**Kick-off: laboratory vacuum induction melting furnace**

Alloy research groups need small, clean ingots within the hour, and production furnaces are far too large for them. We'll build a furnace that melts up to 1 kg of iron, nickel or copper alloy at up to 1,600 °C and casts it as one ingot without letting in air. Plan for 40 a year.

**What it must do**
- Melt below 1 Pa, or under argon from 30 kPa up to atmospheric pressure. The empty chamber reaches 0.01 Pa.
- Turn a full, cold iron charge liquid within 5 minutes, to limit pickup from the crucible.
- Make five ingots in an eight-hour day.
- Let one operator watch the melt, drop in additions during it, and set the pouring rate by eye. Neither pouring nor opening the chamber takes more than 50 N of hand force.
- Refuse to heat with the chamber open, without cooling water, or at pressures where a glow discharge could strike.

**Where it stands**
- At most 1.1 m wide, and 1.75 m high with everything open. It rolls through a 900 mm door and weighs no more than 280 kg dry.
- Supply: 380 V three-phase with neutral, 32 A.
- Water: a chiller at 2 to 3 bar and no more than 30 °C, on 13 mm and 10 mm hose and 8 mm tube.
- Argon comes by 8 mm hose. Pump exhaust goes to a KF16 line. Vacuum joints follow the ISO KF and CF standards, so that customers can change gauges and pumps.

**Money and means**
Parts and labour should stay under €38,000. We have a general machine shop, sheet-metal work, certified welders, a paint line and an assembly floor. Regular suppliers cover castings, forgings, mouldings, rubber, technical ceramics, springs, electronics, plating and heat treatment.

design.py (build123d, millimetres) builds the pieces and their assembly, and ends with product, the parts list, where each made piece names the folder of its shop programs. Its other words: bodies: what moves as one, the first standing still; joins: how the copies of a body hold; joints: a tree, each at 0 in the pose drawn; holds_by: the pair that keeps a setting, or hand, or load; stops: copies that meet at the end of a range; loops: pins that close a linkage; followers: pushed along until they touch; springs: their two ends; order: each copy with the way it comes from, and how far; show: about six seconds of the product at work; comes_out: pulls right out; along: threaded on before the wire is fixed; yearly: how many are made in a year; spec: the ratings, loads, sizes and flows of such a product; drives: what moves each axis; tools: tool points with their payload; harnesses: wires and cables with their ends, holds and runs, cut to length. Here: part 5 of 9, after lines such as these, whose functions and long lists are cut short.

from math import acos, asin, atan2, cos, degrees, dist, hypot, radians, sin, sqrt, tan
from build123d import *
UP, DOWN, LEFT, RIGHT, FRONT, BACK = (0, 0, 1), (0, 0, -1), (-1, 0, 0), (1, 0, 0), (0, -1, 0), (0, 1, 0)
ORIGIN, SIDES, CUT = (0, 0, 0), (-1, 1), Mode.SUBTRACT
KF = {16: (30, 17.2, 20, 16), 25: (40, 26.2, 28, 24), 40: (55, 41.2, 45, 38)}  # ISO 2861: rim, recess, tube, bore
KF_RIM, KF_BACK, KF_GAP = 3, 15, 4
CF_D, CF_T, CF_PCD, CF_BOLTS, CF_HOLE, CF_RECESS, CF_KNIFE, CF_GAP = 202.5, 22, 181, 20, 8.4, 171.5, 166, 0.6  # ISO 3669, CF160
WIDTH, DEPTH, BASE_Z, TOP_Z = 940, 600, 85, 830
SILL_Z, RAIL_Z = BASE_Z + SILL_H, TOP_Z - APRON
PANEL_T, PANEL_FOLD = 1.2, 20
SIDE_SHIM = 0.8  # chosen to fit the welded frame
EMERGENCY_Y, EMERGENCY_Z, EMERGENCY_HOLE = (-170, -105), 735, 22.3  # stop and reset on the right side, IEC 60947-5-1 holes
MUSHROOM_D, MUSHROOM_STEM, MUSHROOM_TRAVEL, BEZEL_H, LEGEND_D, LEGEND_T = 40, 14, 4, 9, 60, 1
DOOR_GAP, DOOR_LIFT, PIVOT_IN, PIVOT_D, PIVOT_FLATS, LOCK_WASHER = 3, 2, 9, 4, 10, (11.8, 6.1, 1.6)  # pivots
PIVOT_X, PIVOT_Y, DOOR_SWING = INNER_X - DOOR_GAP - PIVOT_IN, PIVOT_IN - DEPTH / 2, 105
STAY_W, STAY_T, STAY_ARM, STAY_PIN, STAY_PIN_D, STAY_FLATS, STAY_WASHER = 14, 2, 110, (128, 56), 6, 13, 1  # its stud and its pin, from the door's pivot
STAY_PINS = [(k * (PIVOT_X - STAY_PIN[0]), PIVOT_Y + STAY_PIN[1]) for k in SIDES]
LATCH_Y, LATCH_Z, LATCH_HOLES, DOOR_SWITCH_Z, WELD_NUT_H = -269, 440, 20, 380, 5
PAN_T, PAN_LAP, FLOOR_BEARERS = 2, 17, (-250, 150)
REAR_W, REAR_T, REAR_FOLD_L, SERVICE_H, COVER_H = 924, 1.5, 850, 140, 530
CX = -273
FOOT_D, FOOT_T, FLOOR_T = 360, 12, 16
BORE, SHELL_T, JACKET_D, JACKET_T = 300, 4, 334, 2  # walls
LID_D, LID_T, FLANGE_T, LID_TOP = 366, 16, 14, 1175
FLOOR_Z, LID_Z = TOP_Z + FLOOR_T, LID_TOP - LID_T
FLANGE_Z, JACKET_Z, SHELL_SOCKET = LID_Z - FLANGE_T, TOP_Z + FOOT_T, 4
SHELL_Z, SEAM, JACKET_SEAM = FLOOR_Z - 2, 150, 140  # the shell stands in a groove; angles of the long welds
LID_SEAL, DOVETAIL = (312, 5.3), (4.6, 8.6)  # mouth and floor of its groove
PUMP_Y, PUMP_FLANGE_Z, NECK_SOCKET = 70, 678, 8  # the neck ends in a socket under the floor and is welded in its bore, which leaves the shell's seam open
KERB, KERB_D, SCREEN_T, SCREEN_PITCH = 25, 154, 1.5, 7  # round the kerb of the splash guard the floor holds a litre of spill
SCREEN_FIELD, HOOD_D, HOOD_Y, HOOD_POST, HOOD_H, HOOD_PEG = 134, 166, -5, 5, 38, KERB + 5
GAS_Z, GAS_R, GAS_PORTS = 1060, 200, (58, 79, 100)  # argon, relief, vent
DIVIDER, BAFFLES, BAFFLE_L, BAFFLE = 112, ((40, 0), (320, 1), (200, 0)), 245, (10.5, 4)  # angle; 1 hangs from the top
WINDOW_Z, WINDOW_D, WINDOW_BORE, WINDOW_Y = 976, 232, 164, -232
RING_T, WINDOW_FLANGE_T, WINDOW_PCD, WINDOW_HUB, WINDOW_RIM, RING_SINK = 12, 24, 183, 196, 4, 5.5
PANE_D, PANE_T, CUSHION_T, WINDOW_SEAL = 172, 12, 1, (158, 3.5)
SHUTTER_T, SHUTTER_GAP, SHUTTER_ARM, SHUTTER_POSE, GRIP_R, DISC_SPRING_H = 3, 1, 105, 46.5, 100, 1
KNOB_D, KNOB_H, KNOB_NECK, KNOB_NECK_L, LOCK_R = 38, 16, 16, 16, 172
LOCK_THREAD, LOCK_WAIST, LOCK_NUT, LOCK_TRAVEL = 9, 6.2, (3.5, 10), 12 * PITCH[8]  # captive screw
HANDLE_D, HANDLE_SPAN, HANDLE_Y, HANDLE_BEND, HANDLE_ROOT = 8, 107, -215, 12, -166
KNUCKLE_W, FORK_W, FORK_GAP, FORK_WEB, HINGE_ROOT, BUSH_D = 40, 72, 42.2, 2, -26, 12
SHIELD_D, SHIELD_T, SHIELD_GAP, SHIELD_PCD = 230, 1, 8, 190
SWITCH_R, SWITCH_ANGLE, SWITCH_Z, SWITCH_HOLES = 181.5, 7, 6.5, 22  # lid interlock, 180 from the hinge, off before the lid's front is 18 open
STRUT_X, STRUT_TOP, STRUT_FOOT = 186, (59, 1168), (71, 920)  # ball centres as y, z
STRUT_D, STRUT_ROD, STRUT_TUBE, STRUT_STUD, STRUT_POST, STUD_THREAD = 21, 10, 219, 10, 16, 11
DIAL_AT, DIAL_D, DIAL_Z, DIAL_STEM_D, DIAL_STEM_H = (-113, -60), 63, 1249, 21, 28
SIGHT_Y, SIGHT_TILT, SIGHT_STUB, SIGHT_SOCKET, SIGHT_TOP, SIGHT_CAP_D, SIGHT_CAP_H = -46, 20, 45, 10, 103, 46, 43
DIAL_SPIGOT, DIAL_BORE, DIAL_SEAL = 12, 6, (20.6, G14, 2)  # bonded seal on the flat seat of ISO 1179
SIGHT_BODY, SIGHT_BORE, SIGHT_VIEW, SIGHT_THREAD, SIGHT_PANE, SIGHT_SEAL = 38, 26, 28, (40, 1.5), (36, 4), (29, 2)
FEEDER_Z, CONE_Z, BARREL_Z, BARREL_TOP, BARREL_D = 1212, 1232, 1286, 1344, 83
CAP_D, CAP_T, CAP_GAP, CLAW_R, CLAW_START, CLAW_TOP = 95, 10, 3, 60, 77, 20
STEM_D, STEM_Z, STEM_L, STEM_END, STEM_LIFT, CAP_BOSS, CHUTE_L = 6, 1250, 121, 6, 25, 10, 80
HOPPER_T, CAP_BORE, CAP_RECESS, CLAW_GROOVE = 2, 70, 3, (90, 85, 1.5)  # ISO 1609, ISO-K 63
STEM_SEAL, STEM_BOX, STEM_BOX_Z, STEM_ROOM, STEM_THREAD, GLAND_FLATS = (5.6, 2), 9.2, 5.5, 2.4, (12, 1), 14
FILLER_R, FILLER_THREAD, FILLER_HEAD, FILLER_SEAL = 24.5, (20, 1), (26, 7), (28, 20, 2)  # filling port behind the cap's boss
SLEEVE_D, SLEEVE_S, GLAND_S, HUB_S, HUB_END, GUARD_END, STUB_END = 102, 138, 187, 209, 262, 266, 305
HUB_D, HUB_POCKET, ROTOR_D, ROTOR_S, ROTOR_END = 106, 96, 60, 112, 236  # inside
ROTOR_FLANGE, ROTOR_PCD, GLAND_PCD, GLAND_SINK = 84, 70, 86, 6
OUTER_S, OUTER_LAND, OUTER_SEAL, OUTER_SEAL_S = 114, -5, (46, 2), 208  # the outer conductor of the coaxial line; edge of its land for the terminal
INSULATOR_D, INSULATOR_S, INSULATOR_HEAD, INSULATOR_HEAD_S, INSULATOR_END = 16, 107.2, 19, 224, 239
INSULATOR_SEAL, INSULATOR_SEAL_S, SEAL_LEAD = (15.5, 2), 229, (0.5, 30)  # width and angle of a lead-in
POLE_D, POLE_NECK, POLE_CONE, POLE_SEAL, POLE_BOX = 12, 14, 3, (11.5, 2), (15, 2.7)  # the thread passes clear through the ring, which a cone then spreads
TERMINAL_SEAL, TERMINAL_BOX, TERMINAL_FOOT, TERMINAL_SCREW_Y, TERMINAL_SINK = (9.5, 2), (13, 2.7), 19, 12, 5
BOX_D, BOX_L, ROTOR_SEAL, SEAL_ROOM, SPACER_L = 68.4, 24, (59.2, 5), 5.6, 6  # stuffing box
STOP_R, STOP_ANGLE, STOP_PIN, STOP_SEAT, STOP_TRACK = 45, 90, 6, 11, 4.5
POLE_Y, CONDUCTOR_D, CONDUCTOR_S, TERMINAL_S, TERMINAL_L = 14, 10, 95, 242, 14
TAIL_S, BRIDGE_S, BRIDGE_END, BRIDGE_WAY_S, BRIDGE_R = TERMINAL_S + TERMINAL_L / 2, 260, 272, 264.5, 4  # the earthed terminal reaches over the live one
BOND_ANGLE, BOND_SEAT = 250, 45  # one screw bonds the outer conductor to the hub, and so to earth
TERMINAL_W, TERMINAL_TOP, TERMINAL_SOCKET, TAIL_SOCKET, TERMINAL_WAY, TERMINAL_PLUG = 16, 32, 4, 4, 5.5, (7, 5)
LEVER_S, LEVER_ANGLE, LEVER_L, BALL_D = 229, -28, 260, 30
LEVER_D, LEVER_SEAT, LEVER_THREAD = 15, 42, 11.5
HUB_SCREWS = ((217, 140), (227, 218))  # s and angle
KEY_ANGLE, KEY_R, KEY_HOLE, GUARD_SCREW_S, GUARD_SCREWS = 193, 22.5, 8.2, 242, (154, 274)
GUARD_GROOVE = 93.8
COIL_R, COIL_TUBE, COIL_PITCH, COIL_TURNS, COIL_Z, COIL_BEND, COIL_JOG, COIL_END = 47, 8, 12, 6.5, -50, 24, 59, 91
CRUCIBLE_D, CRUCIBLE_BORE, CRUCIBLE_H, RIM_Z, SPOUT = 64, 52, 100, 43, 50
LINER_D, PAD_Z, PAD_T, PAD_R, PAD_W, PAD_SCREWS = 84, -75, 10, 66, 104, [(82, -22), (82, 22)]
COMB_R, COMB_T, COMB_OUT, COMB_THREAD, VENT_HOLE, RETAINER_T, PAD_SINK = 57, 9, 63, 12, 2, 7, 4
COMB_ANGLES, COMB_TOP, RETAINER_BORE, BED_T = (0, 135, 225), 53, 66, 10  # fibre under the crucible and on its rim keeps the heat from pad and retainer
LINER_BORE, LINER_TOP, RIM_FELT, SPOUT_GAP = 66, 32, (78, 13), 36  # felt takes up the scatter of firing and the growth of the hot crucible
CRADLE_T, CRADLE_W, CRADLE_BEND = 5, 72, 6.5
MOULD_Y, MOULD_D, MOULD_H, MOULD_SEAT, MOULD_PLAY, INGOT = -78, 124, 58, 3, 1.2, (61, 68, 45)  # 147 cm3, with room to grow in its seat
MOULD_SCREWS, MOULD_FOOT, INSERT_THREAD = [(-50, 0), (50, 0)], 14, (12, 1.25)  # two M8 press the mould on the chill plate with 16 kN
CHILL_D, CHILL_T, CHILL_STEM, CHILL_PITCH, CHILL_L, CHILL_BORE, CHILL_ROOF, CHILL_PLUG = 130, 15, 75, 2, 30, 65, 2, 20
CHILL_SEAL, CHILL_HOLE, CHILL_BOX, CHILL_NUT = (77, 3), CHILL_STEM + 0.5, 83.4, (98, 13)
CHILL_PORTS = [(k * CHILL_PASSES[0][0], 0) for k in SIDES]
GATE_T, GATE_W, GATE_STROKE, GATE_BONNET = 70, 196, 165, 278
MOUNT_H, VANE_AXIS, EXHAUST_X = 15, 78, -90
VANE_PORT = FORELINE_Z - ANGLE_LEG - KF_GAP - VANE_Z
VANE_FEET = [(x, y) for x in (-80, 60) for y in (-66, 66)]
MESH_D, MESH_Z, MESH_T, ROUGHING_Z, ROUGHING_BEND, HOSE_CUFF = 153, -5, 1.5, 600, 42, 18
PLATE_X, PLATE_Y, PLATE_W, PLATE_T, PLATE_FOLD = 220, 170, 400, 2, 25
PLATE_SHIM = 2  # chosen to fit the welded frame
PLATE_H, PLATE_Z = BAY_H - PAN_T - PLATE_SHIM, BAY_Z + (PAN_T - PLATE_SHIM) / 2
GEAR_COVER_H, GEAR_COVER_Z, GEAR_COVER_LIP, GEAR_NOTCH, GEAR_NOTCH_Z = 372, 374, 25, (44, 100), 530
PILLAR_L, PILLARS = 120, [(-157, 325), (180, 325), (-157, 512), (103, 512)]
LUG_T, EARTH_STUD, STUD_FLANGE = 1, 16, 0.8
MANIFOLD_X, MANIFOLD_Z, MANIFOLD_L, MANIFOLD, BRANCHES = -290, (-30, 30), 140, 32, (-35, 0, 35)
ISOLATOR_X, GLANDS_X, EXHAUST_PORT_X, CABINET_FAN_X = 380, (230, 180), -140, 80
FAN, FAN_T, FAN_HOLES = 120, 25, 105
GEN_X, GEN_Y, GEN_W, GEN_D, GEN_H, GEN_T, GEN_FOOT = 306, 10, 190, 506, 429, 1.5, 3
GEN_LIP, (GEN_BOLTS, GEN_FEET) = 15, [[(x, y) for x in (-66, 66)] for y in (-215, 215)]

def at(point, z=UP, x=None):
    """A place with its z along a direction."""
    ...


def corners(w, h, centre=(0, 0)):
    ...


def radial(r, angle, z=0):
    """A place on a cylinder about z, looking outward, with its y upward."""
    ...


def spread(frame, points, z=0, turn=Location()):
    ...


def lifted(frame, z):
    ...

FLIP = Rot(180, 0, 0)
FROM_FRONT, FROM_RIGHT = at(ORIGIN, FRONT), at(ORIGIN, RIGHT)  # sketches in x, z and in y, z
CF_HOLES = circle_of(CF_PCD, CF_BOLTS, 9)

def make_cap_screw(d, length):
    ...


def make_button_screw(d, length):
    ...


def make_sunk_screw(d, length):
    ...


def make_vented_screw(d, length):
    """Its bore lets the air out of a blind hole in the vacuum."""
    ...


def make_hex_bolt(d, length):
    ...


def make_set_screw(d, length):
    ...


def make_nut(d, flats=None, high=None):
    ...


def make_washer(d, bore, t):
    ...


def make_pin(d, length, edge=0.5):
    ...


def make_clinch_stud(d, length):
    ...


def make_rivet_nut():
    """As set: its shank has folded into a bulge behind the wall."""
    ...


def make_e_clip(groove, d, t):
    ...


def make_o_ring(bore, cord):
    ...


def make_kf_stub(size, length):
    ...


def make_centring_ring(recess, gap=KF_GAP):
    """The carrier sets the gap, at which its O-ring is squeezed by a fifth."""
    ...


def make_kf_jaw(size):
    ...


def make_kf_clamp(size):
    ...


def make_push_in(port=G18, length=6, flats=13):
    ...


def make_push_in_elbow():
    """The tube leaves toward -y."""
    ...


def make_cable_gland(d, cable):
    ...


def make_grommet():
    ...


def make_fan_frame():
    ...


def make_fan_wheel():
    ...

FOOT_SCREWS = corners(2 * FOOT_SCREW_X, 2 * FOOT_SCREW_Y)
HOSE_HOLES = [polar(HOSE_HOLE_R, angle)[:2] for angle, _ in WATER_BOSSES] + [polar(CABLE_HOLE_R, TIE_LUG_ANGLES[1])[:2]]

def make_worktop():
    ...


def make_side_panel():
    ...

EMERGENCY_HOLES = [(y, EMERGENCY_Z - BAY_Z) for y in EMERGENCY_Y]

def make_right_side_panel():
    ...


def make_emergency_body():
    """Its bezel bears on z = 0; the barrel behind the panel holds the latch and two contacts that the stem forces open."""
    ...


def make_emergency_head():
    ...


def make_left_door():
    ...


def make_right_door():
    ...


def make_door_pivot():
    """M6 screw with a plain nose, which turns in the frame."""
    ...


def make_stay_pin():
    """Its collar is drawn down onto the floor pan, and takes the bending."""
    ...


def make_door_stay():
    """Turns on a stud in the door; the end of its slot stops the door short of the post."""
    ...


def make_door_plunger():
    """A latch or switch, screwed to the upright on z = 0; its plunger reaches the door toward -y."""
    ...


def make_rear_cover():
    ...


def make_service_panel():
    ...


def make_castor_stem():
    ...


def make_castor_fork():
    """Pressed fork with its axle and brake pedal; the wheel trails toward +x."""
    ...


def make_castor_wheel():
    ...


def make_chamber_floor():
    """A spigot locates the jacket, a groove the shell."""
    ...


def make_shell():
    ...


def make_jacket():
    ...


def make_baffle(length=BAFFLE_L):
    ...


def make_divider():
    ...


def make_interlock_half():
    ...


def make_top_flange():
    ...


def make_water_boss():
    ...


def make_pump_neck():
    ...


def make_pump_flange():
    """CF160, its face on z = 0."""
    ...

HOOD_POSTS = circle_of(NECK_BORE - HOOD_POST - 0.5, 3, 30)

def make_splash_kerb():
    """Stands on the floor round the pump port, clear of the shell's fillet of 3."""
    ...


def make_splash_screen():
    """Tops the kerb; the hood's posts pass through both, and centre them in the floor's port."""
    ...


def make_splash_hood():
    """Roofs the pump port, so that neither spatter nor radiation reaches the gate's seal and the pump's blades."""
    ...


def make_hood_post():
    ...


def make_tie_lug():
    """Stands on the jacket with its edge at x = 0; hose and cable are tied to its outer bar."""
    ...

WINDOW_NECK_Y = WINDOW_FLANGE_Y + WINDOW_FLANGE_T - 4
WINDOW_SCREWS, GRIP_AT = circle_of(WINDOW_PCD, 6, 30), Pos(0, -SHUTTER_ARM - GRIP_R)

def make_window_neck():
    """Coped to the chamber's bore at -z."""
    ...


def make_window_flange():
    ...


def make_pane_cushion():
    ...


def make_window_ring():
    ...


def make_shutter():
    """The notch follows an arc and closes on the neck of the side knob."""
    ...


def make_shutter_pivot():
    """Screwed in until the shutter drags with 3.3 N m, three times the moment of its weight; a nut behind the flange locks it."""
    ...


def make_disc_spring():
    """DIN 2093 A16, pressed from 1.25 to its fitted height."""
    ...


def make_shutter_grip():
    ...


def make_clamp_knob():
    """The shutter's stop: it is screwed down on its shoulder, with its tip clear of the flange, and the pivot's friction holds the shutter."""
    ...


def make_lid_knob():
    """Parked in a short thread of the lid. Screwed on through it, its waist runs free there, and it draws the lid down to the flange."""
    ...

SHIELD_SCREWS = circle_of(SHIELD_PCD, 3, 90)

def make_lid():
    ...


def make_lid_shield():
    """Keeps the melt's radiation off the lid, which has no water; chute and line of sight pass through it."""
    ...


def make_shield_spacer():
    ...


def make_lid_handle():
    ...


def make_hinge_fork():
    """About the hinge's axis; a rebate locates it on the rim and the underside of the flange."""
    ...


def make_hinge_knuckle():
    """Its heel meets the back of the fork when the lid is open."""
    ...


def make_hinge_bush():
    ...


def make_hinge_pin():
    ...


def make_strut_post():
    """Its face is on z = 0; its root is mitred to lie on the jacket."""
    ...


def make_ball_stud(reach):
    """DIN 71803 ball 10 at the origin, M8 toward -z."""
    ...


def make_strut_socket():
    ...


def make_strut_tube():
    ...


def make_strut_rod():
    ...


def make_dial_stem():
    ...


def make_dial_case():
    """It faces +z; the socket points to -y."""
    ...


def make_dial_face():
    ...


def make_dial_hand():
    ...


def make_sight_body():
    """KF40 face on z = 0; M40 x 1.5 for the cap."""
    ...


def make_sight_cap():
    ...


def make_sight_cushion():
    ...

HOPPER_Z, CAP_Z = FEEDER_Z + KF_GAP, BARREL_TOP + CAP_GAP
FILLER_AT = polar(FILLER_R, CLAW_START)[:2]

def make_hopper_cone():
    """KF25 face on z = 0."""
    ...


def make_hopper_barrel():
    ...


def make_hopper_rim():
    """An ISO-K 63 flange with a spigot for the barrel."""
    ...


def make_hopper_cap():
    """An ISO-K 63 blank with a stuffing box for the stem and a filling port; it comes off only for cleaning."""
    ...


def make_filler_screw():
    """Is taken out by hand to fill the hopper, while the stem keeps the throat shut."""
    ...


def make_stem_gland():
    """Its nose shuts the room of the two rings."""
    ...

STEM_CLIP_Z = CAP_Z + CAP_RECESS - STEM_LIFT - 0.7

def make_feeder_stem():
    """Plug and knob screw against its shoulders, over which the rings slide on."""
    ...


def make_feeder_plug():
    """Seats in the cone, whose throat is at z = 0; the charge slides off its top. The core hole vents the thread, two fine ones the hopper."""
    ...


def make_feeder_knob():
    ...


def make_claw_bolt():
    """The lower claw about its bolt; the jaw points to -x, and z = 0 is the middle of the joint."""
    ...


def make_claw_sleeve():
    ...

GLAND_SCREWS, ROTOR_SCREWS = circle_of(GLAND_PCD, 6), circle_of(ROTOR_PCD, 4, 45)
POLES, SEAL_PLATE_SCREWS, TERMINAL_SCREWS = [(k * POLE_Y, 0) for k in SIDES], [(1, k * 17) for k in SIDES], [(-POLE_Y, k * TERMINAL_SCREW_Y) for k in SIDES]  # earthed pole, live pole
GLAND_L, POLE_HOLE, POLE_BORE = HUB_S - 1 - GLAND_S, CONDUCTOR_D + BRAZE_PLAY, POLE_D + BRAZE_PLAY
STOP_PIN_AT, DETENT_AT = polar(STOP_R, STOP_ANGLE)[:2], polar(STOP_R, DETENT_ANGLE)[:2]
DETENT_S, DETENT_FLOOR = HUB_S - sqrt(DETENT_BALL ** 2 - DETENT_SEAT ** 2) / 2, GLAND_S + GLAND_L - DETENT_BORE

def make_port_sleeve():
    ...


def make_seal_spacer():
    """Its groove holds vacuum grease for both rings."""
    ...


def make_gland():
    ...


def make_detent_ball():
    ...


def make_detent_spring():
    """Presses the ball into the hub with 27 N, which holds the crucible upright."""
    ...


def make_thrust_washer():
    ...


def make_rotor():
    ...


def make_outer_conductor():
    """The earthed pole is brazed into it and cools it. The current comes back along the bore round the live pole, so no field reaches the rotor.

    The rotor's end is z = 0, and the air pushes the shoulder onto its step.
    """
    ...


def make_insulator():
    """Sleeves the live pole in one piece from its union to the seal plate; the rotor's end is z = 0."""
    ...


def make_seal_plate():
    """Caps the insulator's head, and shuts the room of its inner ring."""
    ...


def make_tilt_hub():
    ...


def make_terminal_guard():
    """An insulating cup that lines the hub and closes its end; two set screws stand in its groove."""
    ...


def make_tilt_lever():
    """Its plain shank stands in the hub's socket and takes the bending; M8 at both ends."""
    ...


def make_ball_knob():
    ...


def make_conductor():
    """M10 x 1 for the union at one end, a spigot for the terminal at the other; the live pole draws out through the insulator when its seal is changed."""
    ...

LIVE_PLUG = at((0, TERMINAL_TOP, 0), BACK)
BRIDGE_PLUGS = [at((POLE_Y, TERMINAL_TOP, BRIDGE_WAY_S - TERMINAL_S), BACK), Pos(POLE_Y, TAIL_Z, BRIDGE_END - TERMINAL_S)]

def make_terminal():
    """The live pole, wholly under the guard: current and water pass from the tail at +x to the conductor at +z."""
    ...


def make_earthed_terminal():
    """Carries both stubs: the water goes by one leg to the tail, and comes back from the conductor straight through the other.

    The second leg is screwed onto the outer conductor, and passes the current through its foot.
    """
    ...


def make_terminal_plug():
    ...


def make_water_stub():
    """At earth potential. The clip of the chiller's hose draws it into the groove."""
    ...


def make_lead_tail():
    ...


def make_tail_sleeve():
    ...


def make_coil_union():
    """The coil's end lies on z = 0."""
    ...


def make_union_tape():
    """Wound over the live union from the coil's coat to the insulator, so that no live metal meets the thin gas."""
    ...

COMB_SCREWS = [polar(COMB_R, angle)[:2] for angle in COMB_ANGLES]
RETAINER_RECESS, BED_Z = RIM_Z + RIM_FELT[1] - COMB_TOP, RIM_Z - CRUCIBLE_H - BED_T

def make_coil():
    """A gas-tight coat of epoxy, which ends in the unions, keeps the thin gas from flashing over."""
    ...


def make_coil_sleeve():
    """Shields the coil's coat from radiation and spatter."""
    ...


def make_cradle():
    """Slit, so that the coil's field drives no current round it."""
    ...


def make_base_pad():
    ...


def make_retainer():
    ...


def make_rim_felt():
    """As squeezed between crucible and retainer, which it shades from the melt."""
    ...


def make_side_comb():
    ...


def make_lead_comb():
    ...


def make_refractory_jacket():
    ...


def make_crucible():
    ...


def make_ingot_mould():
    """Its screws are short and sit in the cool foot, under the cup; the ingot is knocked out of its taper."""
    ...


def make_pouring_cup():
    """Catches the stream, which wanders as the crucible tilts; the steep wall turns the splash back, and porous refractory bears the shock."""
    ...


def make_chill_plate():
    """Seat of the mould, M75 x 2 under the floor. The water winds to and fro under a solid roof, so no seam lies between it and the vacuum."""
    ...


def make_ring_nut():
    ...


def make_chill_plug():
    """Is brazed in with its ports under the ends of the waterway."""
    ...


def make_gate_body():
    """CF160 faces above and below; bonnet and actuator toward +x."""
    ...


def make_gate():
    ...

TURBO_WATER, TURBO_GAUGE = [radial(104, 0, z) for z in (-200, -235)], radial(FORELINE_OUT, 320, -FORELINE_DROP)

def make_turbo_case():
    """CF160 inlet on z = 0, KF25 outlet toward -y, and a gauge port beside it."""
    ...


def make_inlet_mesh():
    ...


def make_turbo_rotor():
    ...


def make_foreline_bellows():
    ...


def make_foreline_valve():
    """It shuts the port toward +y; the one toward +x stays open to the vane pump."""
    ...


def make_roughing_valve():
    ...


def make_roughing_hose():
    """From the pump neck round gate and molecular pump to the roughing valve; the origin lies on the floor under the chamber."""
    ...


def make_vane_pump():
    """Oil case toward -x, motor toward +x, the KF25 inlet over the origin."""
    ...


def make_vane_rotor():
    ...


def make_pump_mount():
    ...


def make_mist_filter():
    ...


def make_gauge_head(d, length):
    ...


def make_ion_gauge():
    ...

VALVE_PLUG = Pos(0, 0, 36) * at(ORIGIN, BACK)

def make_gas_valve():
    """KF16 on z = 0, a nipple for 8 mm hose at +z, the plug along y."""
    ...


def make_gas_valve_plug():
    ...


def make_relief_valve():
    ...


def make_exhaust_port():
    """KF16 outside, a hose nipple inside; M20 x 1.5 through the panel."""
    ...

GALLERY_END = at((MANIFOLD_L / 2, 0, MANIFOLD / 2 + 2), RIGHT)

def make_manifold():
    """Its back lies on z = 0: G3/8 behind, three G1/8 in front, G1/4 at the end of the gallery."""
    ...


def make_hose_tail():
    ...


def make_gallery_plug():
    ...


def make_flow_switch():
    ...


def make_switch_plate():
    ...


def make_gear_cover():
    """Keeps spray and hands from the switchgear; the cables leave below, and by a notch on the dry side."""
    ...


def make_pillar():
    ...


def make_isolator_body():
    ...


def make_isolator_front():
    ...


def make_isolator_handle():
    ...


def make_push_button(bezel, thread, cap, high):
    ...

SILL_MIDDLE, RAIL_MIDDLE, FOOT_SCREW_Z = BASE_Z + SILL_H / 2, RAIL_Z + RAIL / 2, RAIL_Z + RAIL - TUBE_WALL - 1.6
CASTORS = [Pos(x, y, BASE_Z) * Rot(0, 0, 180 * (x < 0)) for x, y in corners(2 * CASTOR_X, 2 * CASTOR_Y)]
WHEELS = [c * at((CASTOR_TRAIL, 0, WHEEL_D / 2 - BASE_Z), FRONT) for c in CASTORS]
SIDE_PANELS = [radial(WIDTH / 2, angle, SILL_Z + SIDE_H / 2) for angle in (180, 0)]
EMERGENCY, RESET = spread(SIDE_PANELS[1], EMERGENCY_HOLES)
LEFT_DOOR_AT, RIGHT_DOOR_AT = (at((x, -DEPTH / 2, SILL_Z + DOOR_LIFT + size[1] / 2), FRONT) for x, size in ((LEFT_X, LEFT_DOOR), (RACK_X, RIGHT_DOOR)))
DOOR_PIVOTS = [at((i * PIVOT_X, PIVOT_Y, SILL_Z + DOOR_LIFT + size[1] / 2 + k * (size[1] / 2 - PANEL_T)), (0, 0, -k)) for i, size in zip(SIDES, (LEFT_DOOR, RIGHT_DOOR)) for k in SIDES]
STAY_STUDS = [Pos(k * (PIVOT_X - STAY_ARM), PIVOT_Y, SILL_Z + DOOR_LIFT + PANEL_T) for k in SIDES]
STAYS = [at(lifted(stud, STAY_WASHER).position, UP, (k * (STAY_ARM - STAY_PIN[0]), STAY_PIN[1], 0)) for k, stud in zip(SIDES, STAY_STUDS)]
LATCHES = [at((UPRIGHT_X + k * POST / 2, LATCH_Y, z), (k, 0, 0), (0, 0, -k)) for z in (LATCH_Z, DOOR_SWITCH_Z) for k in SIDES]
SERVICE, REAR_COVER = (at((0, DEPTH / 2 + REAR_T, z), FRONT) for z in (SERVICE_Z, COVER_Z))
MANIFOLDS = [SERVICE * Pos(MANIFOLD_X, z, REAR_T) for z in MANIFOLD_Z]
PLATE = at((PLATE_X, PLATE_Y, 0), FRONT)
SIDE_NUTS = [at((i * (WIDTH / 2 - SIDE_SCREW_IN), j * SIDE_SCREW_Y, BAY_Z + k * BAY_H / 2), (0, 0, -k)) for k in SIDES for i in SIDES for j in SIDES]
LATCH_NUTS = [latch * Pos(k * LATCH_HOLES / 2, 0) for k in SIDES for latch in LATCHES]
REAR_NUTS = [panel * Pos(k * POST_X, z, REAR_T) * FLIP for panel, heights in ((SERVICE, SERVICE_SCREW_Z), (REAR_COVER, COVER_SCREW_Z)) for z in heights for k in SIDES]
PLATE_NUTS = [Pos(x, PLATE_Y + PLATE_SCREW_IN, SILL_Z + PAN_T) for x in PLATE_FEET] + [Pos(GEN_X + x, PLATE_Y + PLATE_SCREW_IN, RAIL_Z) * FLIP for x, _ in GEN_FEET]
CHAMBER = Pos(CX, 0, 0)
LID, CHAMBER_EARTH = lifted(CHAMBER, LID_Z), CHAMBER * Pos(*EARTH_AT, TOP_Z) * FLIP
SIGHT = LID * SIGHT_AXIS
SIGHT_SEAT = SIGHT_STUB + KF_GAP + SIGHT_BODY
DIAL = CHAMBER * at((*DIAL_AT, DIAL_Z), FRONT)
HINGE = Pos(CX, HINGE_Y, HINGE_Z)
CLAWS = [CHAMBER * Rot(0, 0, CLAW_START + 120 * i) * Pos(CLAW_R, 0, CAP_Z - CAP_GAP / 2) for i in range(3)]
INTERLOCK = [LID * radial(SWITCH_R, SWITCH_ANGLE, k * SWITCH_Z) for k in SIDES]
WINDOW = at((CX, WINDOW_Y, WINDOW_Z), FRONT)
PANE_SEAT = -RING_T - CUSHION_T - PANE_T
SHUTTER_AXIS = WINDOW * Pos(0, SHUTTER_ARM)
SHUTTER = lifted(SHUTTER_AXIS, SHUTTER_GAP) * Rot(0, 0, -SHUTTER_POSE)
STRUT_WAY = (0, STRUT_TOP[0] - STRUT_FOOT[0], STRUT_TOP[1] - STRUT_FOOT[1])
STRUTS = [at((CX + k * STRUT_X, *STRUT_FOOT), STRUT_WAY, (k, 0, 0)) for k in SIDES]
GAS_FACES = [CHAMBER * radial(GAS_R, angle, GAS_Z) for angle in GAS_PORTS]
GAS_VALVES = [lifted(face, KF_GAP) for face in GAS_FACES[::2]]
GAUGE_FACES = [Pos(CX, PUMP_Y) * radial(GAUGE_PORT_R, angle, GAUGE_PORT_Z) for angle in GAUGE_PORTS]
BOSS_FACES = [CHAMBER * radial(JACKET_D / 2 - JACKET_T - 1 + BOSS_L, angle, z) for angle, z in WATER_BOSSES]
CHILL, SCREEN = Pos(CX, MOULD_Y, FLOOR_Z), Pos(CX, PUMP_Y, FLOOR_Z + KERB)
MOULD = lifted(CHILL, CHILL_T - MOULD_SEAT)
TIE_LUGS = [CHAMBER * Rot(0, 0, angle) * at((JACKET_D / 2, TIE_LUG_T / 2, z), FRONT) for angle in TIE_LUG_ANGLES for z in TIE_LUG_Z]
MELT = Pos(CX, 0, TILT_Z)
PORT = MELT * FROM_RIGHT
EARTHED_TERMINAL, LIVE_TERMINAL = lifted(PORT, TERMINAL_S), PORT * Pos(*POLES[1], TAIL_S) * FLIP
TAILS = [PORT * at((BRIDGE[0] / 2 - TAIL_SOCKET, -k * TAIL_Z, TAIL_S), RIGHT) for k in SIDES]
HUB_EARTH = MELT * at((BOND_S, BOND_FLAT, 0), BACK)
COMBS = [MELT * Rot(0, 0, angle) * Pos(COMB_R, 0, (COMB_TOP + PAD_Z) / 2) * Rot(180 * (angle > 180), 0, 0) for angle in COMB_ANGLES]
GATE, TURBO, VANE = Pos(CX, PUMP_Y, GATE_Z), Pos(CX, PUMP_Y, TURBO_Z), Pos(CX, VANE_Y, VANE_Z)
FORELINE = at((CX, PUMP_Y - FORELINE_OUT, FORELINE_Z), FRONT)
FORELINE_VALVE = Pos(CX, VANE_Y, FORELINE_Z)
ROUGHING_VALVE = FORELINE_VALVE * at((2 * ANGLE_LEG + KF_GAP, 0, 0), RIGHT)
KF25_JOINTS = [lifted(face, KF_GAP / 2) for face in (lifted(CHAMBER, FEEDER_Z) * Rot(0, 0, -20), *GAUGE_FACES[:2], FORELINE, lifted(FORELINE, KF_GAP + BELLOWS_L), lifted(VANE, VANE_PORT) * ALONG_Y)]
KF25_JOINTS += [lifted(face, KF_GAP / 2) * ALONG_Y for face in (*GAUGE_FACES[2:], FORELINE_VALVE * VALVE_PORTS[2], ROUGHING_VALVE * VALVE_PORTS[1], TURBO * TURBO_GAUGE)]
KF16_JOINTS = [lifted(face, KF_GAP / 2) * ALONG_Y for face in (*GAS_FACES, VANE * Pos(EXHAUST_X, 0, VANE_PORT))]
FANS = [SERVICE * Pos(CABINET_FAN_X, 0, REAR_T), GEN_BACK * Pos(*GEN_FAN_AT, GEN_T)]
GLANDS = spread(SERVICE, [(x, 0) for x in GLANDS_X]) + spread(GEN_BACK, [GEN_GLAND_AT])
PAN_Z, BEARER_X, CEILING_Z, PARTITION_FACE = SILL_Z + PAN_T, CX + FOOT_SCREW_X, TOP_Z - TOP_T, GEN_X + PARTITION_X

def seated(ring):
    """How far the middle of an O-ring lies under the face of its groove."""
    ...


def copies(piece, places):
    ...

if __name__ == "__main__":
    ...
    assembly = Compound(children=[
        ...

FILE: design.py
        Pos(0, 0, TOP_Z) * make_worktop(),  # Worktop-1
        *copies(make_rivet_nut(), SIDE_NUTS),  # Side nut
        *copies(make_rivet_nut(), LATCH_NUTS),  # Latch nut
        *copies(make_rivet_nut(), PLATE_NUTS + REAR_NUTS),  # Plate nut
        *copies(make_castor_stem(), CASTORS),  # Castor stem
        *copies(make_castor_fork(), CASTORS),  # Castor fork
        *copies(make_castor_wheel(), WHEELS),  # Castor wheel
        SIDE_PANELS[0] * make_side_panel(),  # Side panel-1
        SIDE_PANELS[1] * make_right_side_panel(),  # Right side panel-1
        EMERGENCY * make_washer(LEGEND_D, EMERGENCY_HOLE, LEGEND_T),  # Emergency stop plate-1
        lifted(EMERGENCY, LEGEND_T) * make_emergency_body(),  # Emergency stop body-1
        lifted(EMERGENCY, LEGEND_T) * make_emergency_head(),  # Emergency stop head-1
        RESET * make_push_button(29, 22, 22, 6),  # Reset button-1
        *copies(make_nut(22, 27, 5), spread(SIDE_PANELS[1], EMERGENCY_HOLES, -PANEL_T, FLIP)),  # Side button nut
        *copies(make_washer(9, 4.3, SIDE_SHIM), SIDE_NUTS[4:]),  # Side shim
        *copies(make_button_screw(4, 10), [lifted(nut, PANEL_T + SIDE_SHIM * (i > 3)) for i, nut in enumerate(SIDE_NUTS)]),  # Side screw
        LEFT_DOOR_AT * make_left_door(),  # Left door-1
        RIGHT_DOOR_AT * make_right_door(),  # Right door-1
        *copies(make_nut(6, 11, WELD_NUT_H), DOOR_PIVOTS),  # Pivot nut
        *copies(make_washer(*LOCK_WASHER), [lifted(place, WELD_NUT_H) for place in DOOR_PIVOTS]),  # Pivot washer
        *copies(make_door_pivot(), [lifted(place, WELD_NUT_H + LOCK_WASHER[2]) for place in DOOR_PIVOTS]),  # Door pivot
        *copies(make_stay_pin(), spread(Location(), STAY_PINS, PAN_Z)),  # Stay pin
        *copies(make_nut(6, 10, 7), spread(Location(), STAY_PINS, SILL_Z, FLIP)),  # Stay pin nut
        *copies(make_door_stay(), STAYS),  # Door stay
        *copies(make_clinch_stud(5, 12), [lifted(stud, -PANEL_T) for stud in STAY_STUDS]),  # Stay stud
        *copies(make_washer(10, 5.3, STAY_WASHER), [lifted(stud, z) for stud in STAY_STUDS for z in (0, STAY_WASHER + STAY_T + 0.1)]),  # Stay washer
        *copies(make_nut(5, 8, 6.2), [lifted(stud, 2 * STAY_WASHER + STAY_T + 0.1) for stud in STAY_STUDS]),  # Stay nut
        *copies(make_washer(12, 6.4, DOOR_LIFT), [Pos(k * PIVOT_X, PIVOT_Y, SILL_Z) for k in SIDES]),  # Door washer
        *copies(make_door_plunger(), LATCHES[:2]),  # Push latch
        *copies(make_door_plunger(), LATCHES[2:]),  # Door switch
        *copies(make_button_screw(4, 12), [lifted(nut, 3) for nut in LATCH_NUTS]),  # Latch screw
        REAR_COVER * make_rear_cover(),  # Rear cover-1
        SERVICE * make_service_panel(),  # Service panel-1
        *copies(make_button_screw(4, 10), [lifted(nut, REAR_T) for nut in REAR_NUTS]),  # Rear screw
        *copies(make_grommet(), spread(CHAMBER, HOSE_HOLES, TOP_Z)),  # Grommet

        lifted(CHAMBER, TOP_Z) * make_chamber_floor(),  # Chamber floor-1
        lifted(CHAMBER, SHELL_Z) * make_shell(),  # Shell-1
        *copies(make_baffle(), [CHAMBER * Rot(0, 0, angle) * Pos(BORE / 2 + SHELL_T, 0, FLANGE_Z - BAFFLE_L if hung else FLOOR_Z) for angle, hung in BAFFLES]),  # Baffle
        CHAMBER * Rot(0, 0, DIVIDER) * Pos(BORE / 2 + SHELL_T, 0, FLOOR_Z) * make_divider(),  # Divider-1
        lifted(CHAMBER, JACKET_Z) * make_jacket(),  # Jacket-1
        lifted(CHAMBER, FLANGE_Z) * make_top_flange(),  # Top flange-1
        *copies(make_water_boss(), BOSS_FACES),  # Water boss
        *copies(make_kf_stub(16, GAS_R - BORE / 2 + 1), GAS_FACES),  # Gas stub
        Pos(CX, PUMP_Y, PUMP_FLANGE_Z + CF_T / 2) * make_pump_neck(),  # Pump neck-1
        Pos(CX, PUMP_Y, PUMP_FLANGE_Z) * FLIP * make_pump_flange(),  # Pump flange-1
        *copies(make_kf_stub(25, 40), GAUGE_FACES),  # Gauge stub
        at((CX, WINDOW_NECK_Y, WINDOW_Z), FRONT) * make_window_neck(),  # Window neck-1
        lifted(WINDOW, -RING_T) * make_window_flange(),  # Window flange-1
        lifted(PORT, SLEEVE_S) * make_port_sleeve(),  # Port sleeve-1
        HINGE * make_hinge_fork(),  # Hinge fork-1
        *copies(make_strut_post(), [at((CX + k * (STRUT_X - STRUT_STUD), *STRUT_FOOT), (k, 0, 0)) for k in SIDES]),  # Strut post
        *copies(make_washer(12, 6.4, 1.6), spread(CHAMBER, FOOT_SCREWS, FOOT_SCREW_Z) + spread(Pos(GEN_X, GEN_Y), GEN_BOLTS, FOOT_SCREW_Z)),  # Foot washer
        *copies(make_cap_screw(6, 14), spread(CHAMBER, FOOT_SCREWS, FOOT_SCREW_Z, FLIP) + spread(VANE, VANE_FEET, 6 + LOCK_WASHER[2])),  # Foot screw
        lifted(CHAMBER_EARTH, LUG_T) * make_washer(10, 5.3, 1),  # Chamber earth washer-1
        lifted(CHAMBER_EARTH, LUG_T + 1) * make_cap_screw(5, 8),  # Chamber earth screw-1
        lifted(SCREEN, -KERB) * make_splash_kerb(),  # Splash kerb-1
        SCREEN * make_splash_screen(),  # Splash screen-1
        *copies(make_hood_post(), spread(SCREEN, HOOD_POSTS, SCREEN_T)),  # Hood post
        lifted(SCREEN, SCREEN_T + HOOD_H) * make_splash_hood(),  # Splash hood-1
        *copies(make_tie_lug(), TIE_LUGS),  # Tie lug
        lifted(LID, -seated(LID_SEAL)) * make_o_ring(*LID_SEAL),  # Lid seal-1
        *copies(make_push_in_elbow(), BOSS_FACES),  # Jacket elbow

        lifted(WINDOW, PANE_SEAT - seated(WINDOW_SEAL)) * make_o_ring(*WINDOW_SEAL),  # Window seal-1
        lifted(WINDOW, PANE_SEAT) * make_pin(PANE_D, PANE_T),  # Window pane-1
        lifted(WINDOW, PANE_SEAT + PANE_T) * make_pane_cushion(),  # Pane cushion-1
        WINDOW * make_window_ring(),  # Window ring-1
        *copies(make_cap_screw(5, 16), spread(WINDOW, WINDOW_SCREWS, -RING_SINK)),  # Window screw
        SHUTTER_AXIS * make_washer(21, 8.2, SHUTTER_GAP),  # Shutter washer-1
        SHUTTER * make_shutter(),  # Shutter-1
        lifted(SHUTTER * GRIP_AT, SHUTTER_T) * make_shutter_grip(),  # Shutter grip-1
        SHUTTER * GRIP_AT * FLIP * make_sunk_screw(3, 10),  # Grip screw-1
        lifted(SHUTTER_AXIS, SHUTTER_GAP + SHUTTER_T) * make_disc_spring(),  # Shutter spring-1
        SHUTTER_AXIS * make_shutter_pivot(),  # Shutter pivot-1
        lifted(SHUTTER_AXIS * FLIP, RING_T + WINDOW_RIM) * make_nut(6, 10, 3),  # Shutter nut-1
        WINDOW * Pos(SHUTTER_ARM, 0) * make_clamp_knob(),  # Clamp knob-1

        LID * make_lid(),  # Lid-1
        LID * Pos(0, HANDLE_Y, LID_T / 2) * make_lid_handle(),  # Lid handle-1
        LID * Pos(0, -LOCK_R, LOCK_NUT[1] + LOCK_TRAVEL) * make_lid_knob(),  # Lid knob-1
        *copies(make_shield_spacer(), spread(LID, SHIELD_SCREWS, -SHIELD_GAP)),  # Shield spacer
        lifted(LID, -SHIELD_GAP - SHIELD_T) * make_lid_shield(),  # Lid shield-1
        *copies(make_vented_screw(4, 16), spread(LID, SHIELD_SCREWS, -SHIELD_GAP - SHIELD_T, FLIP)),  # Shield screw
        HINGE * make_hinge_knuckle(),  # Hinge knuckle-1
        *copies(make_hinge_bush(), [HINGE * at((k * KNUCKLE_W / 2, 0, 0), (k, 0, 0)) for k in SIDES]),  # Hinge bush
        HINGE * FROM_RIGHT * make_hinge_pin(),  # Hinge pin-1
        *copies(make_e_clip(8, 16, 1), [HINGE * at((k * FORK_W / 2, 0, 0), (k, 0, 0), FRONT) for k in SIDES]),  # Hinge clip
        *copies(make_ball_stud(STRUT_STUD), [at((CX + k * STRUT_X, *STRUT_FOOT), (k, 0, 0)) for k in SIDES]),  # Foot ball stud
        *copies(make_ball_stud(STRUT_STUD + 4), [at((CX + k * STRUT_X, *STRUT_TOP), (k, 0, 0)) for k in SIDES]),  # Lid ball stud
        *copies(make_strut_socket(), STRUTS),  # Gas spring end
        *copies(make_strut_tube(), STRUTS),  # Gas spring tube
        *copies(make_strut_rod(), [at((CX + k * STRUT_X, *STRUT_TOP), STRUT_WAY, (k, 0, 0)) for k in SIDES]),  # Gas spring rod
        CHAMBER * Pos(*DIAL_AT, LID_TOP) * make_dial_stem(),  # Dial stem-1
        CHAMBER * Pos(*DIAL_AT, LID_TOP + DIAL_STEM_H) * make_washer(*DIAL_SEAL),  # Dial seal-1
        DIAL * make_dial_case(),  # Dial case-1
        lifted(DIAL, 10) * make_dial_face(),  # Dial face-1
        lifted(DIAL, 11) * make_dial_hand(),  # Dial hand-1
        lifted(DIAL, 13.5) * make_pin(51, 1.5, 0.2),  # Dial glass-1
        lifted(SIGHT, SIGHT_STUB) * make_kf_stub(40, SIGHT_STUB + SIGHT_SOCKET),  # Sight stub-1
        lifted(SIGHT, SIGHT_STUB + KF_GAP / 2) * make_centring_ring(KF[40][1]),  # KF40 ring-1
        lifted(SIGHT, SIGHT_STUB + KF_GAP / 2) * make_kf_clamp(40),  # KF40 clamp-1
        lifted(SIGHT, SIGHT_STUB + KF_GAP / 2) * make_kf_jaw(40),  # KF40 clamp jaw-1
        lifted(SIGHT, SIGHT_STUB + KF_GAP) * make_sight_body(),  # Sight body-1
        lifted(SIGHT, SIGHT_SEAT - seated(SIGHT_SEAL)) * make_o_ring(*SIGHT_SEAL),  # Sight seal-1
        lifted(SIGHT, SIGHT_SEAT) * make_pin(*SIGHT_PANE),  # Sight pane-1
        lifted(SIGHT, SIGHT_SEAT + SIGHT_PANE[1]) * make_sight_cushion(),  # Sight cushion-1
        lifted(SIGHT, SIGHT_TOP) * make_sight_cap(),  # Sight cap-1
        lifted(CHAMBER, FEEDER_Z) * make_kf_stub(25, CHUTE_L),  # Feeder stub-1
        lifted(CHAMBER, HOPPER_Z) * make_hopper_cone(),  # Hopper cone-1
        lifted(CHAMBER, BARREL_Z) * make_hopper_barrel(),  # Hopper barrel-1
        lifted(CHAMBER, BARREL_TOP - CAP_T) * make_hopper_rim(),  # Hopper rim-1
        lifted(CHAMBER, CAP_Z - CAP_GAP / 2) * make_centring_ring(CAP_BORE, CAP_GAP),  # Hopper ring-1
        lifted(CHAMBER, CAP_Z) * make_hopper_cap(),  # Hopper cap-1
        *copies(make_o_ring(*STEM_SEAL), [lifted(CHAMBER, CAP_Z + STEM_BOX_Z + STEM_ROOM * (i + 0.5)) for i in range(2)]),  # Stem seal
        lifted(CHAMBER, CAP_Z + CAP_T + CAP_BOSS) * make_stem_gland(),  # Stem gland-1
        CHAMBER * Pos(*FILLER_AT, CAP_Z + CAP_T) * make_washer(*FILLER_SEAL),  # Filler seal-1
        CHAMBER * Pos(*FILLER_AT, CAP_Z + CAP_T + FILLER_SEAL[2]) * make_filler_screw(),  # Filler screw-1
        lifted(CHAMBER, STEM_Z) * make_feeder_stem(),  # Feeder stem-1
        lifted(CHAMBER, CONE_Z) * make_feeder_plug(),  # Feeder plug-1
        lifted(CHAMBER, STEM_CLIP_Z) * make_e_clip(5, 11, 0.7),  # Stem clip-1
        lifted(CHAMBER, STEM_Z + STEM_L) * make_feeder_knob(),  # Feeder knob-1
        *copies(make_claw_bolt(), CLAWS),  # Claw bolt
        *copies(make_claw_sleeve(), CLAWS),  # Claw sleeve
        *copies(make_nut(8), [lifted(claw, CLAW_TOP) for claw in CLAWS]),  # Claw nut
        INTERLOCK[0] * make_interlock_half(),  # Lid switch-1
        INTERLOCK[1] * make_interlock_half(),  # Lid magnet-1
        *copies(make_cap_screw(3, 12), [half * Pos(k * SWITCH_HOLES / 2, 0, 6) for half in INTERLOCK for k in SIDES]),  # Interlock screw

        lifted(PORT, ROTOR_S) * make_rotor(),  # Rotor-1
        *copies(make_o_ring(*ROTOR_SEAL), [lifted(PORT, GLAND_S - BOX_L + SEAL_ROOM / 2 + i * (SEAL_ROOM + SPACER_L)) for i in range(2)]),  # Rotor seal
        lifted(PORT, GLAND_S - BOX_L + SEAL_ROOM) * make_seal_spacer(),  # Seal spacer-1
        lifted(PORT, GLAND_S) * make_gland(),  # Gland-1
        *copies(make_cap_screw(5, 25), spread(PORT, GLAND_SCREWS, GLAND_S + GLAND_L - GLAND_SINK)),  # Gland screw
        PORT * Pos(*STOP_PIN_AT, GLAND_S + GLAND_L - STOP_SEAT) * make_pin(STOP_PIN, 16, 0.6),  # Stop pin-1
        PORT * Pos(*DETENT_AT, DETENT_FLOOR) * make_detent_spring(),  # Detent spring-1
        PORT * Pos(*DETENT_AT, DETENT_S) * make_detent_ball(),  # Detent ball-1
        lifted(PORT, GLAND_S + GLAND_L) * make_thrust_washer(),  # Thrust washer-1
        lifted(PORT, HUB_S) * make_tilt_hub(),  # Tilt hub-1
        *copies(make_set_screw(6, 16), [PORT * radial(ROTOR_D / 2 + 15.97, angle, s) for s, angle in HUB_SCREWS]),  # Hub screw
        PORT * radial(KEY_R + 25, KEY_ANGLE, LEVER_S) * make_set_screw(8, 25),  # Key screw-1
        PORT * radial(BOND_SEAT, BOND_ANGLE, LEVER_S) * make_cap_screw(6, 30),  # Bond screw-1
        lifted(PORT, ROTOR_END) * make_outer_conductor(),  # Outer conductor-1
        lifted(PORT, OUTER_SEAL_S) * make_o_ring(*OUTER_SEAL),  # Outer conductor seal-1
        PORT * Pos(*POLES[1], ROTOR_END) * make_insulator(),  # Insulator-1
        PORT * Pos(*POLES[1], INSULATOR_SEAL_S) * make_o_ring(*INSULATOR_SEAL),  # Insulator seal-1
        PORT * Pos(*POLES[1], INSULATOR_END - POLE_BOX[1] / 2) * make_o_ring(*POLE_SEAL),  # Conductor seal-1
        lifted(PORT, ROTOR_END) * make_seal_plate(),  # Seal plate-1
        *copies(make_cap_screw(4, 16), spread(PORT, SEAL_PLATE_SCREWS, TERMINAL_S)),  # Seal plate screw
        *copies(make_conductor(), spread(PORT, POLES, CONDUCTOR_S)),  # Conductor
        EARTHED_TERMINAL * make_earthed_terminal(),  # Earthed terminal-1
        EARTHED_TERMINAL * Pos(*POLES[0], TERMINAL_BOX[1] / 2) * make_o_ring(*TERMINAL_SEAL),  # Terminal seal-1
        *copies(make_cap_screw(5, 35), spread(PORT, TERMINAL_SCREWS, BRIDGE_END - TERMINAL_SINK)),  # Terminal screw
        LIVE_TERMINAL * make_terminal(),  # Terminal-1
        *copies(make_terminal_plug(), [LIVE_TERMINAL * LIVE_PLUG] + [EARTHED_TERMINAL * plug for plug in BRIDGE_PLUGS]),  # Terminal plug
        *copies(make_water_stub(), spread(PORT, POLES, BRIDGE_END - TERMINAL_SOCKET)),  # Water stub
        *copies(make_lead_tail(), TAILS),  # Lead tail
        TAILS[1] * make_tail_sleeve(),  # Tail sleeve-1

        lifted(HUB_EARTH, LUG_T) * make_cap_screw(5, 10),  # Hub earth screw-1
        lifted(PORT, HUB_END) * make_terminal_guard(),  # Terminal guard-1
        *copies(make_set_screw(4, 6), [PORT * radial(GUARD_GROOVE / 2 + 6, angle, GUARD_SCREW_S) for angle in GUARD_SCREWS]),  # Guard screw
        PORT * radial(LEVER_SEAT, LEVER_ANGLE, LEVER_S) * make_tilt_lever(),  # Tilt lever-1
        PORT * radial(LEVER_L, LEVER_ANGLE, LEVER_S) * make_ball_knob(),  # Ball knob-1
        *copies(make_coil_union(), spread(PORT, POLES, COIL_END)),  # Coil union
        PORT * Pos(*POLES[1], COIL_END) * make_union_tape(),  # Union tape-1
        MELT * make_coil(),  # Coil-1
        MELT * make_coil_sleeve(),  # Coil sleeve-1
        MELT * make_cradle(),  # Cradle-1
        *copies(make_vented_screw(5, 14), spread(PORT, ROTOR_SCREWS, ROTOR_S - CRADLE_T, FLIP)),  # Cradle screw
        lifted(MELT, PAD_Z - PAD_T) * make_base_pad(),  # Base pad-1
        *copies(make_cap_screw(5, 16), spread(MELT, PAD_SCREWS, PAD_Z)),  # Pad screw
        COMBS[0] * make_lead_comb(),  # Lead comb-1
        *copies(make_side_comb(), COMBS[1:]),  # Side comb
        lifted(MELT, PAD_Z) * make_refractory_jacket(),  # Refractory jacket-1
        lifted(MELT, BED_Z) * make_pin(CRUCIBLE_D, BED_T),  # Crucible bed-1
        lifted(MELT, BED_Z) * make_washer(LINER_BORE, CRUCIBLE_D, LINER_TOP - BED_Z),  # Crucible felt-1
        lifted(MELT, RIM_Z - CRUCIBLE_H) * make_crucible(),  # Crucible-1
        lifted(MELT, RIM_Z) * make_rim_felt(),  # Rim felt-1
        lifted(MELT, COMB_TOP) * make_retainer(),  # Retainer-1
        *copies(make_cap_screw(4, 16), spread(MELT, COMB_SCREWS, PAD_Z - PAD_T + PAD_SINK, FLIP) + spread(MELT, COMB_SCREWS, COMB_TOP + RETAINER_T)),  # Comb screw
        CHILL * make_chill_plate(),  # Chill plate-1
        lifted(CHILL, -CHILL_L) * make_chill_plug(),  # Chill plug-1
        *copies(make_washer(INSERT_THREAD[0], 8, CHILL_T - MOULD_SEAT), spread(CHILL, MOULD_SCREWS)),  # Chill insert
        lifted(CHILL, -seated(CHILL_SEAL)) * make_o_ring(*CHILL_SEAL),  # Chill seal-1
        lifted(CHILL, -FLOOR_T - CHILL_NUT[1]) * make_ring_nut(),  # Chill nut-1
        MOULD * make_ingot_mould(),  # Ingot mould-1
        *copies(make_vented_screw(8, 25), spread(MOULD, MOULD_SCREWS, MOULD_FOOT)),  # Mould screw
        lifted(MOULD, MOULD_H) * make_pouring_cup(),  # Pouring cup-1

        GATE * make_gate_body(),  # Gate valve body-1
        GATE * Pos(GATE_STROKE, 0) * make_gate(),  # Gate-1
        *copies(make_washer(CF_RECESS - 0.2, 152.5, 2), [lifted(GATE, k * (GATE_T + CF_GAP) / 2 - 1) for k in (1, -1)]),  # Copper gasket
        *copies(make_hex_bolt(8, 35), spread(GATE, CF_HOLES, GATE_T / 2 + CF_GAP + CF_T) + spread(TURBO, CF_HOLES, -CF_T, FLIP)),  # Flange bolt
        TURBO * make_turbo_case(),  # Molecular pump case-1
        TURBO * make_turbo_rotor(),  # Molecular pump rotor-1
        lifted(TURBO, MESH_Z) * make_inlet_mesh(),  # Inlet mesh-1
        lifted(FORELINE, KF_GAP) * make_foreline_bellows(),  # Foreline bellows-1
        FORELINE_VALVE * make_foreline_valve(),  # Foreline valve-1
        ROUGHING_VALVE * make_roughing_valve(),  # Roughing valve-1
        CHAMBER * make_roughing_hose(),  # Roughing hose-1
        VANE * make_vane_pump(),  # Vane pump case-1
        lifted(VANE, VANE_AXIS) * FROM_RIGHT * make_vane_rotor(),  # Vane pump rotor-1
        *copies(make_pump_mount(), spread(VANE, VANE_FEET, -MOUNT_H)),  # Pump mount
        *copies(make_nut(6, 10, 7), spread(VANE, VANE_FEET, -MOUNT_H - PAN_T, FLIP)),  # Mount nut
        *copies(make_washer(*LOCK_WASHER), spread(VANE, VANE_FEET, 6)),  # Mount washer
        VANE * Pos(EXHAUST_X, 0, VANE_PORT + KF_GAP) * make_mist_filter(),  # Mist filter-1
        lifted(GAUGE_FACES[0], KF_GAP) * make_gauge_head(32, 70),  # Thermal gauge-1
        lifted(GAUGE_FACES[1], KF_GAP) * make_ion_gauge(),  # Ionisation gauge-1
        lifted(GAUGE_FACES[2], KF_GAP) * make_gauge_head(32, 70),  # Vacuum switch-1
        lifted(TURBO * TURBO_GAUGE, KF_GAP) * make_gauge_head(32, 70),  # Foreline switch-1
        *copies(make_centring_ring(KF[25][1]), KF25_JOINTS),  # KF25 ring
        *copies(make_kf_clamp(25), KF25_JOINTS),  # KF25 clamp
        *copies(make_kf_jaw(25), KF25_JOINTS),  # KF25 clamp jaw
        *copies(make_centring_ring(KF[16][1]), KF16_JOINTS),  # KF16 ring
        *copies(make_kf_clamp(16), KF16_JOINTS),  # KF16 clamp
        *copies(make_kf_jaw(16), KF16_JOINTS),  # KF16 clamp jaw
        *copies(make_gas_valve(), GAS_VALVES),  # Gas valve body
        *copies(make_gas_valve_plug(), [valve * VALVE_PLUG for valve in GAS_VALVES]),  # Gas valve plug
        lifted(GAS_FACES[1], KF_GAP) * make_relief_valve(),  # Relief valve-1

        *copies(make_manifold(), MANIFOLDS),  # Manifold
        *copies(make_push_in(), [m * Pos(x, 0, MANIFOLD) for m in MANIFOLDS for x in BRANCHES] + spread(CHILL, CHILL_PORTS, -CHILL_L, FLIP) + [TURBO * port for port in TURBO_WATER]),  # Branch fitting
        *copies(make_hose_tail(), [m * FLIP for m in MANIFOLDS]),  # Hose tail
        MANIFOLDS[0] * GALLERY_END * make_gallery_plug(),  # Gallery plug-1
        MANIFOLDS[1] * GALLERY_END * make_flow_switch(),  # Flow switch-1
        SERVICE * Pos(EXHAUST_PORT_X, 0) * FLIP * make_exhaust_port(),  # Exhaust port-1
        SERVICE * Pos(EXHAUST_PORT_X, 0, REAR_T) * make_nut(20, 26, 6),  # Exhaust nut-1
        SERVICE * Pos(ISOLATOR_X, 0, REAR_T) * make_isolator_body(),  # Isolator body-1
        SERVICE * Pos(ISOLATOR_X, 0) * FLIP * make_isolator_front(),  # Isolator front-1
        SERVICE * Pos(ISOLATOR_X, 0) * FLIP * make_isolator_handle(),  # Isolator handle-1
        *copies(make_cable_gland(25, 15), [place * FLIP for place in GLANDS]),  # Cable gland
        *copies(make_nut(25, 32, 6), [lifted(place, REAR_T) for place in GLANDS]),  # Cable gland nut
        *copies(make_fan_frame(), FANS),  # Fan frame
        *copies(make_fan_wheel(), FANS),  # Fan wheel
        *copies(make_button_screw(4, 10), [place for fan in FANS for place in spread(fan, corners(FAN_HOLES, FAN_HOLES), -REAR_T, FLIP)]),  # Fan screw
        PLATE * Pos(0, PLATE_Z) * make_switch_plate(),  # Switch plate-1
        *copies(make_button_screw(4, 12), [lifted(nut, PLATE_T + PLATE_SHIM * (i > 1)) for i, nut in enumerate(PLATE_NUTS)] + spread(PLATE, PILLARS, PILLAR_L + PANEL_T)),  # Plate screw
        *copies(make_washer(12, 4.3, PLATE_SHIM), PLATE_NUTS[2:]),  # Plate shim
        *copies(make_pillar(), spread(PLATE, PILLARS)),  # Pillar
        PLATE * Pos(0, GEAR_COVER_Z, PILLAR_L + PANEL_T) * make_gear_cover(),  # Gear cover-1
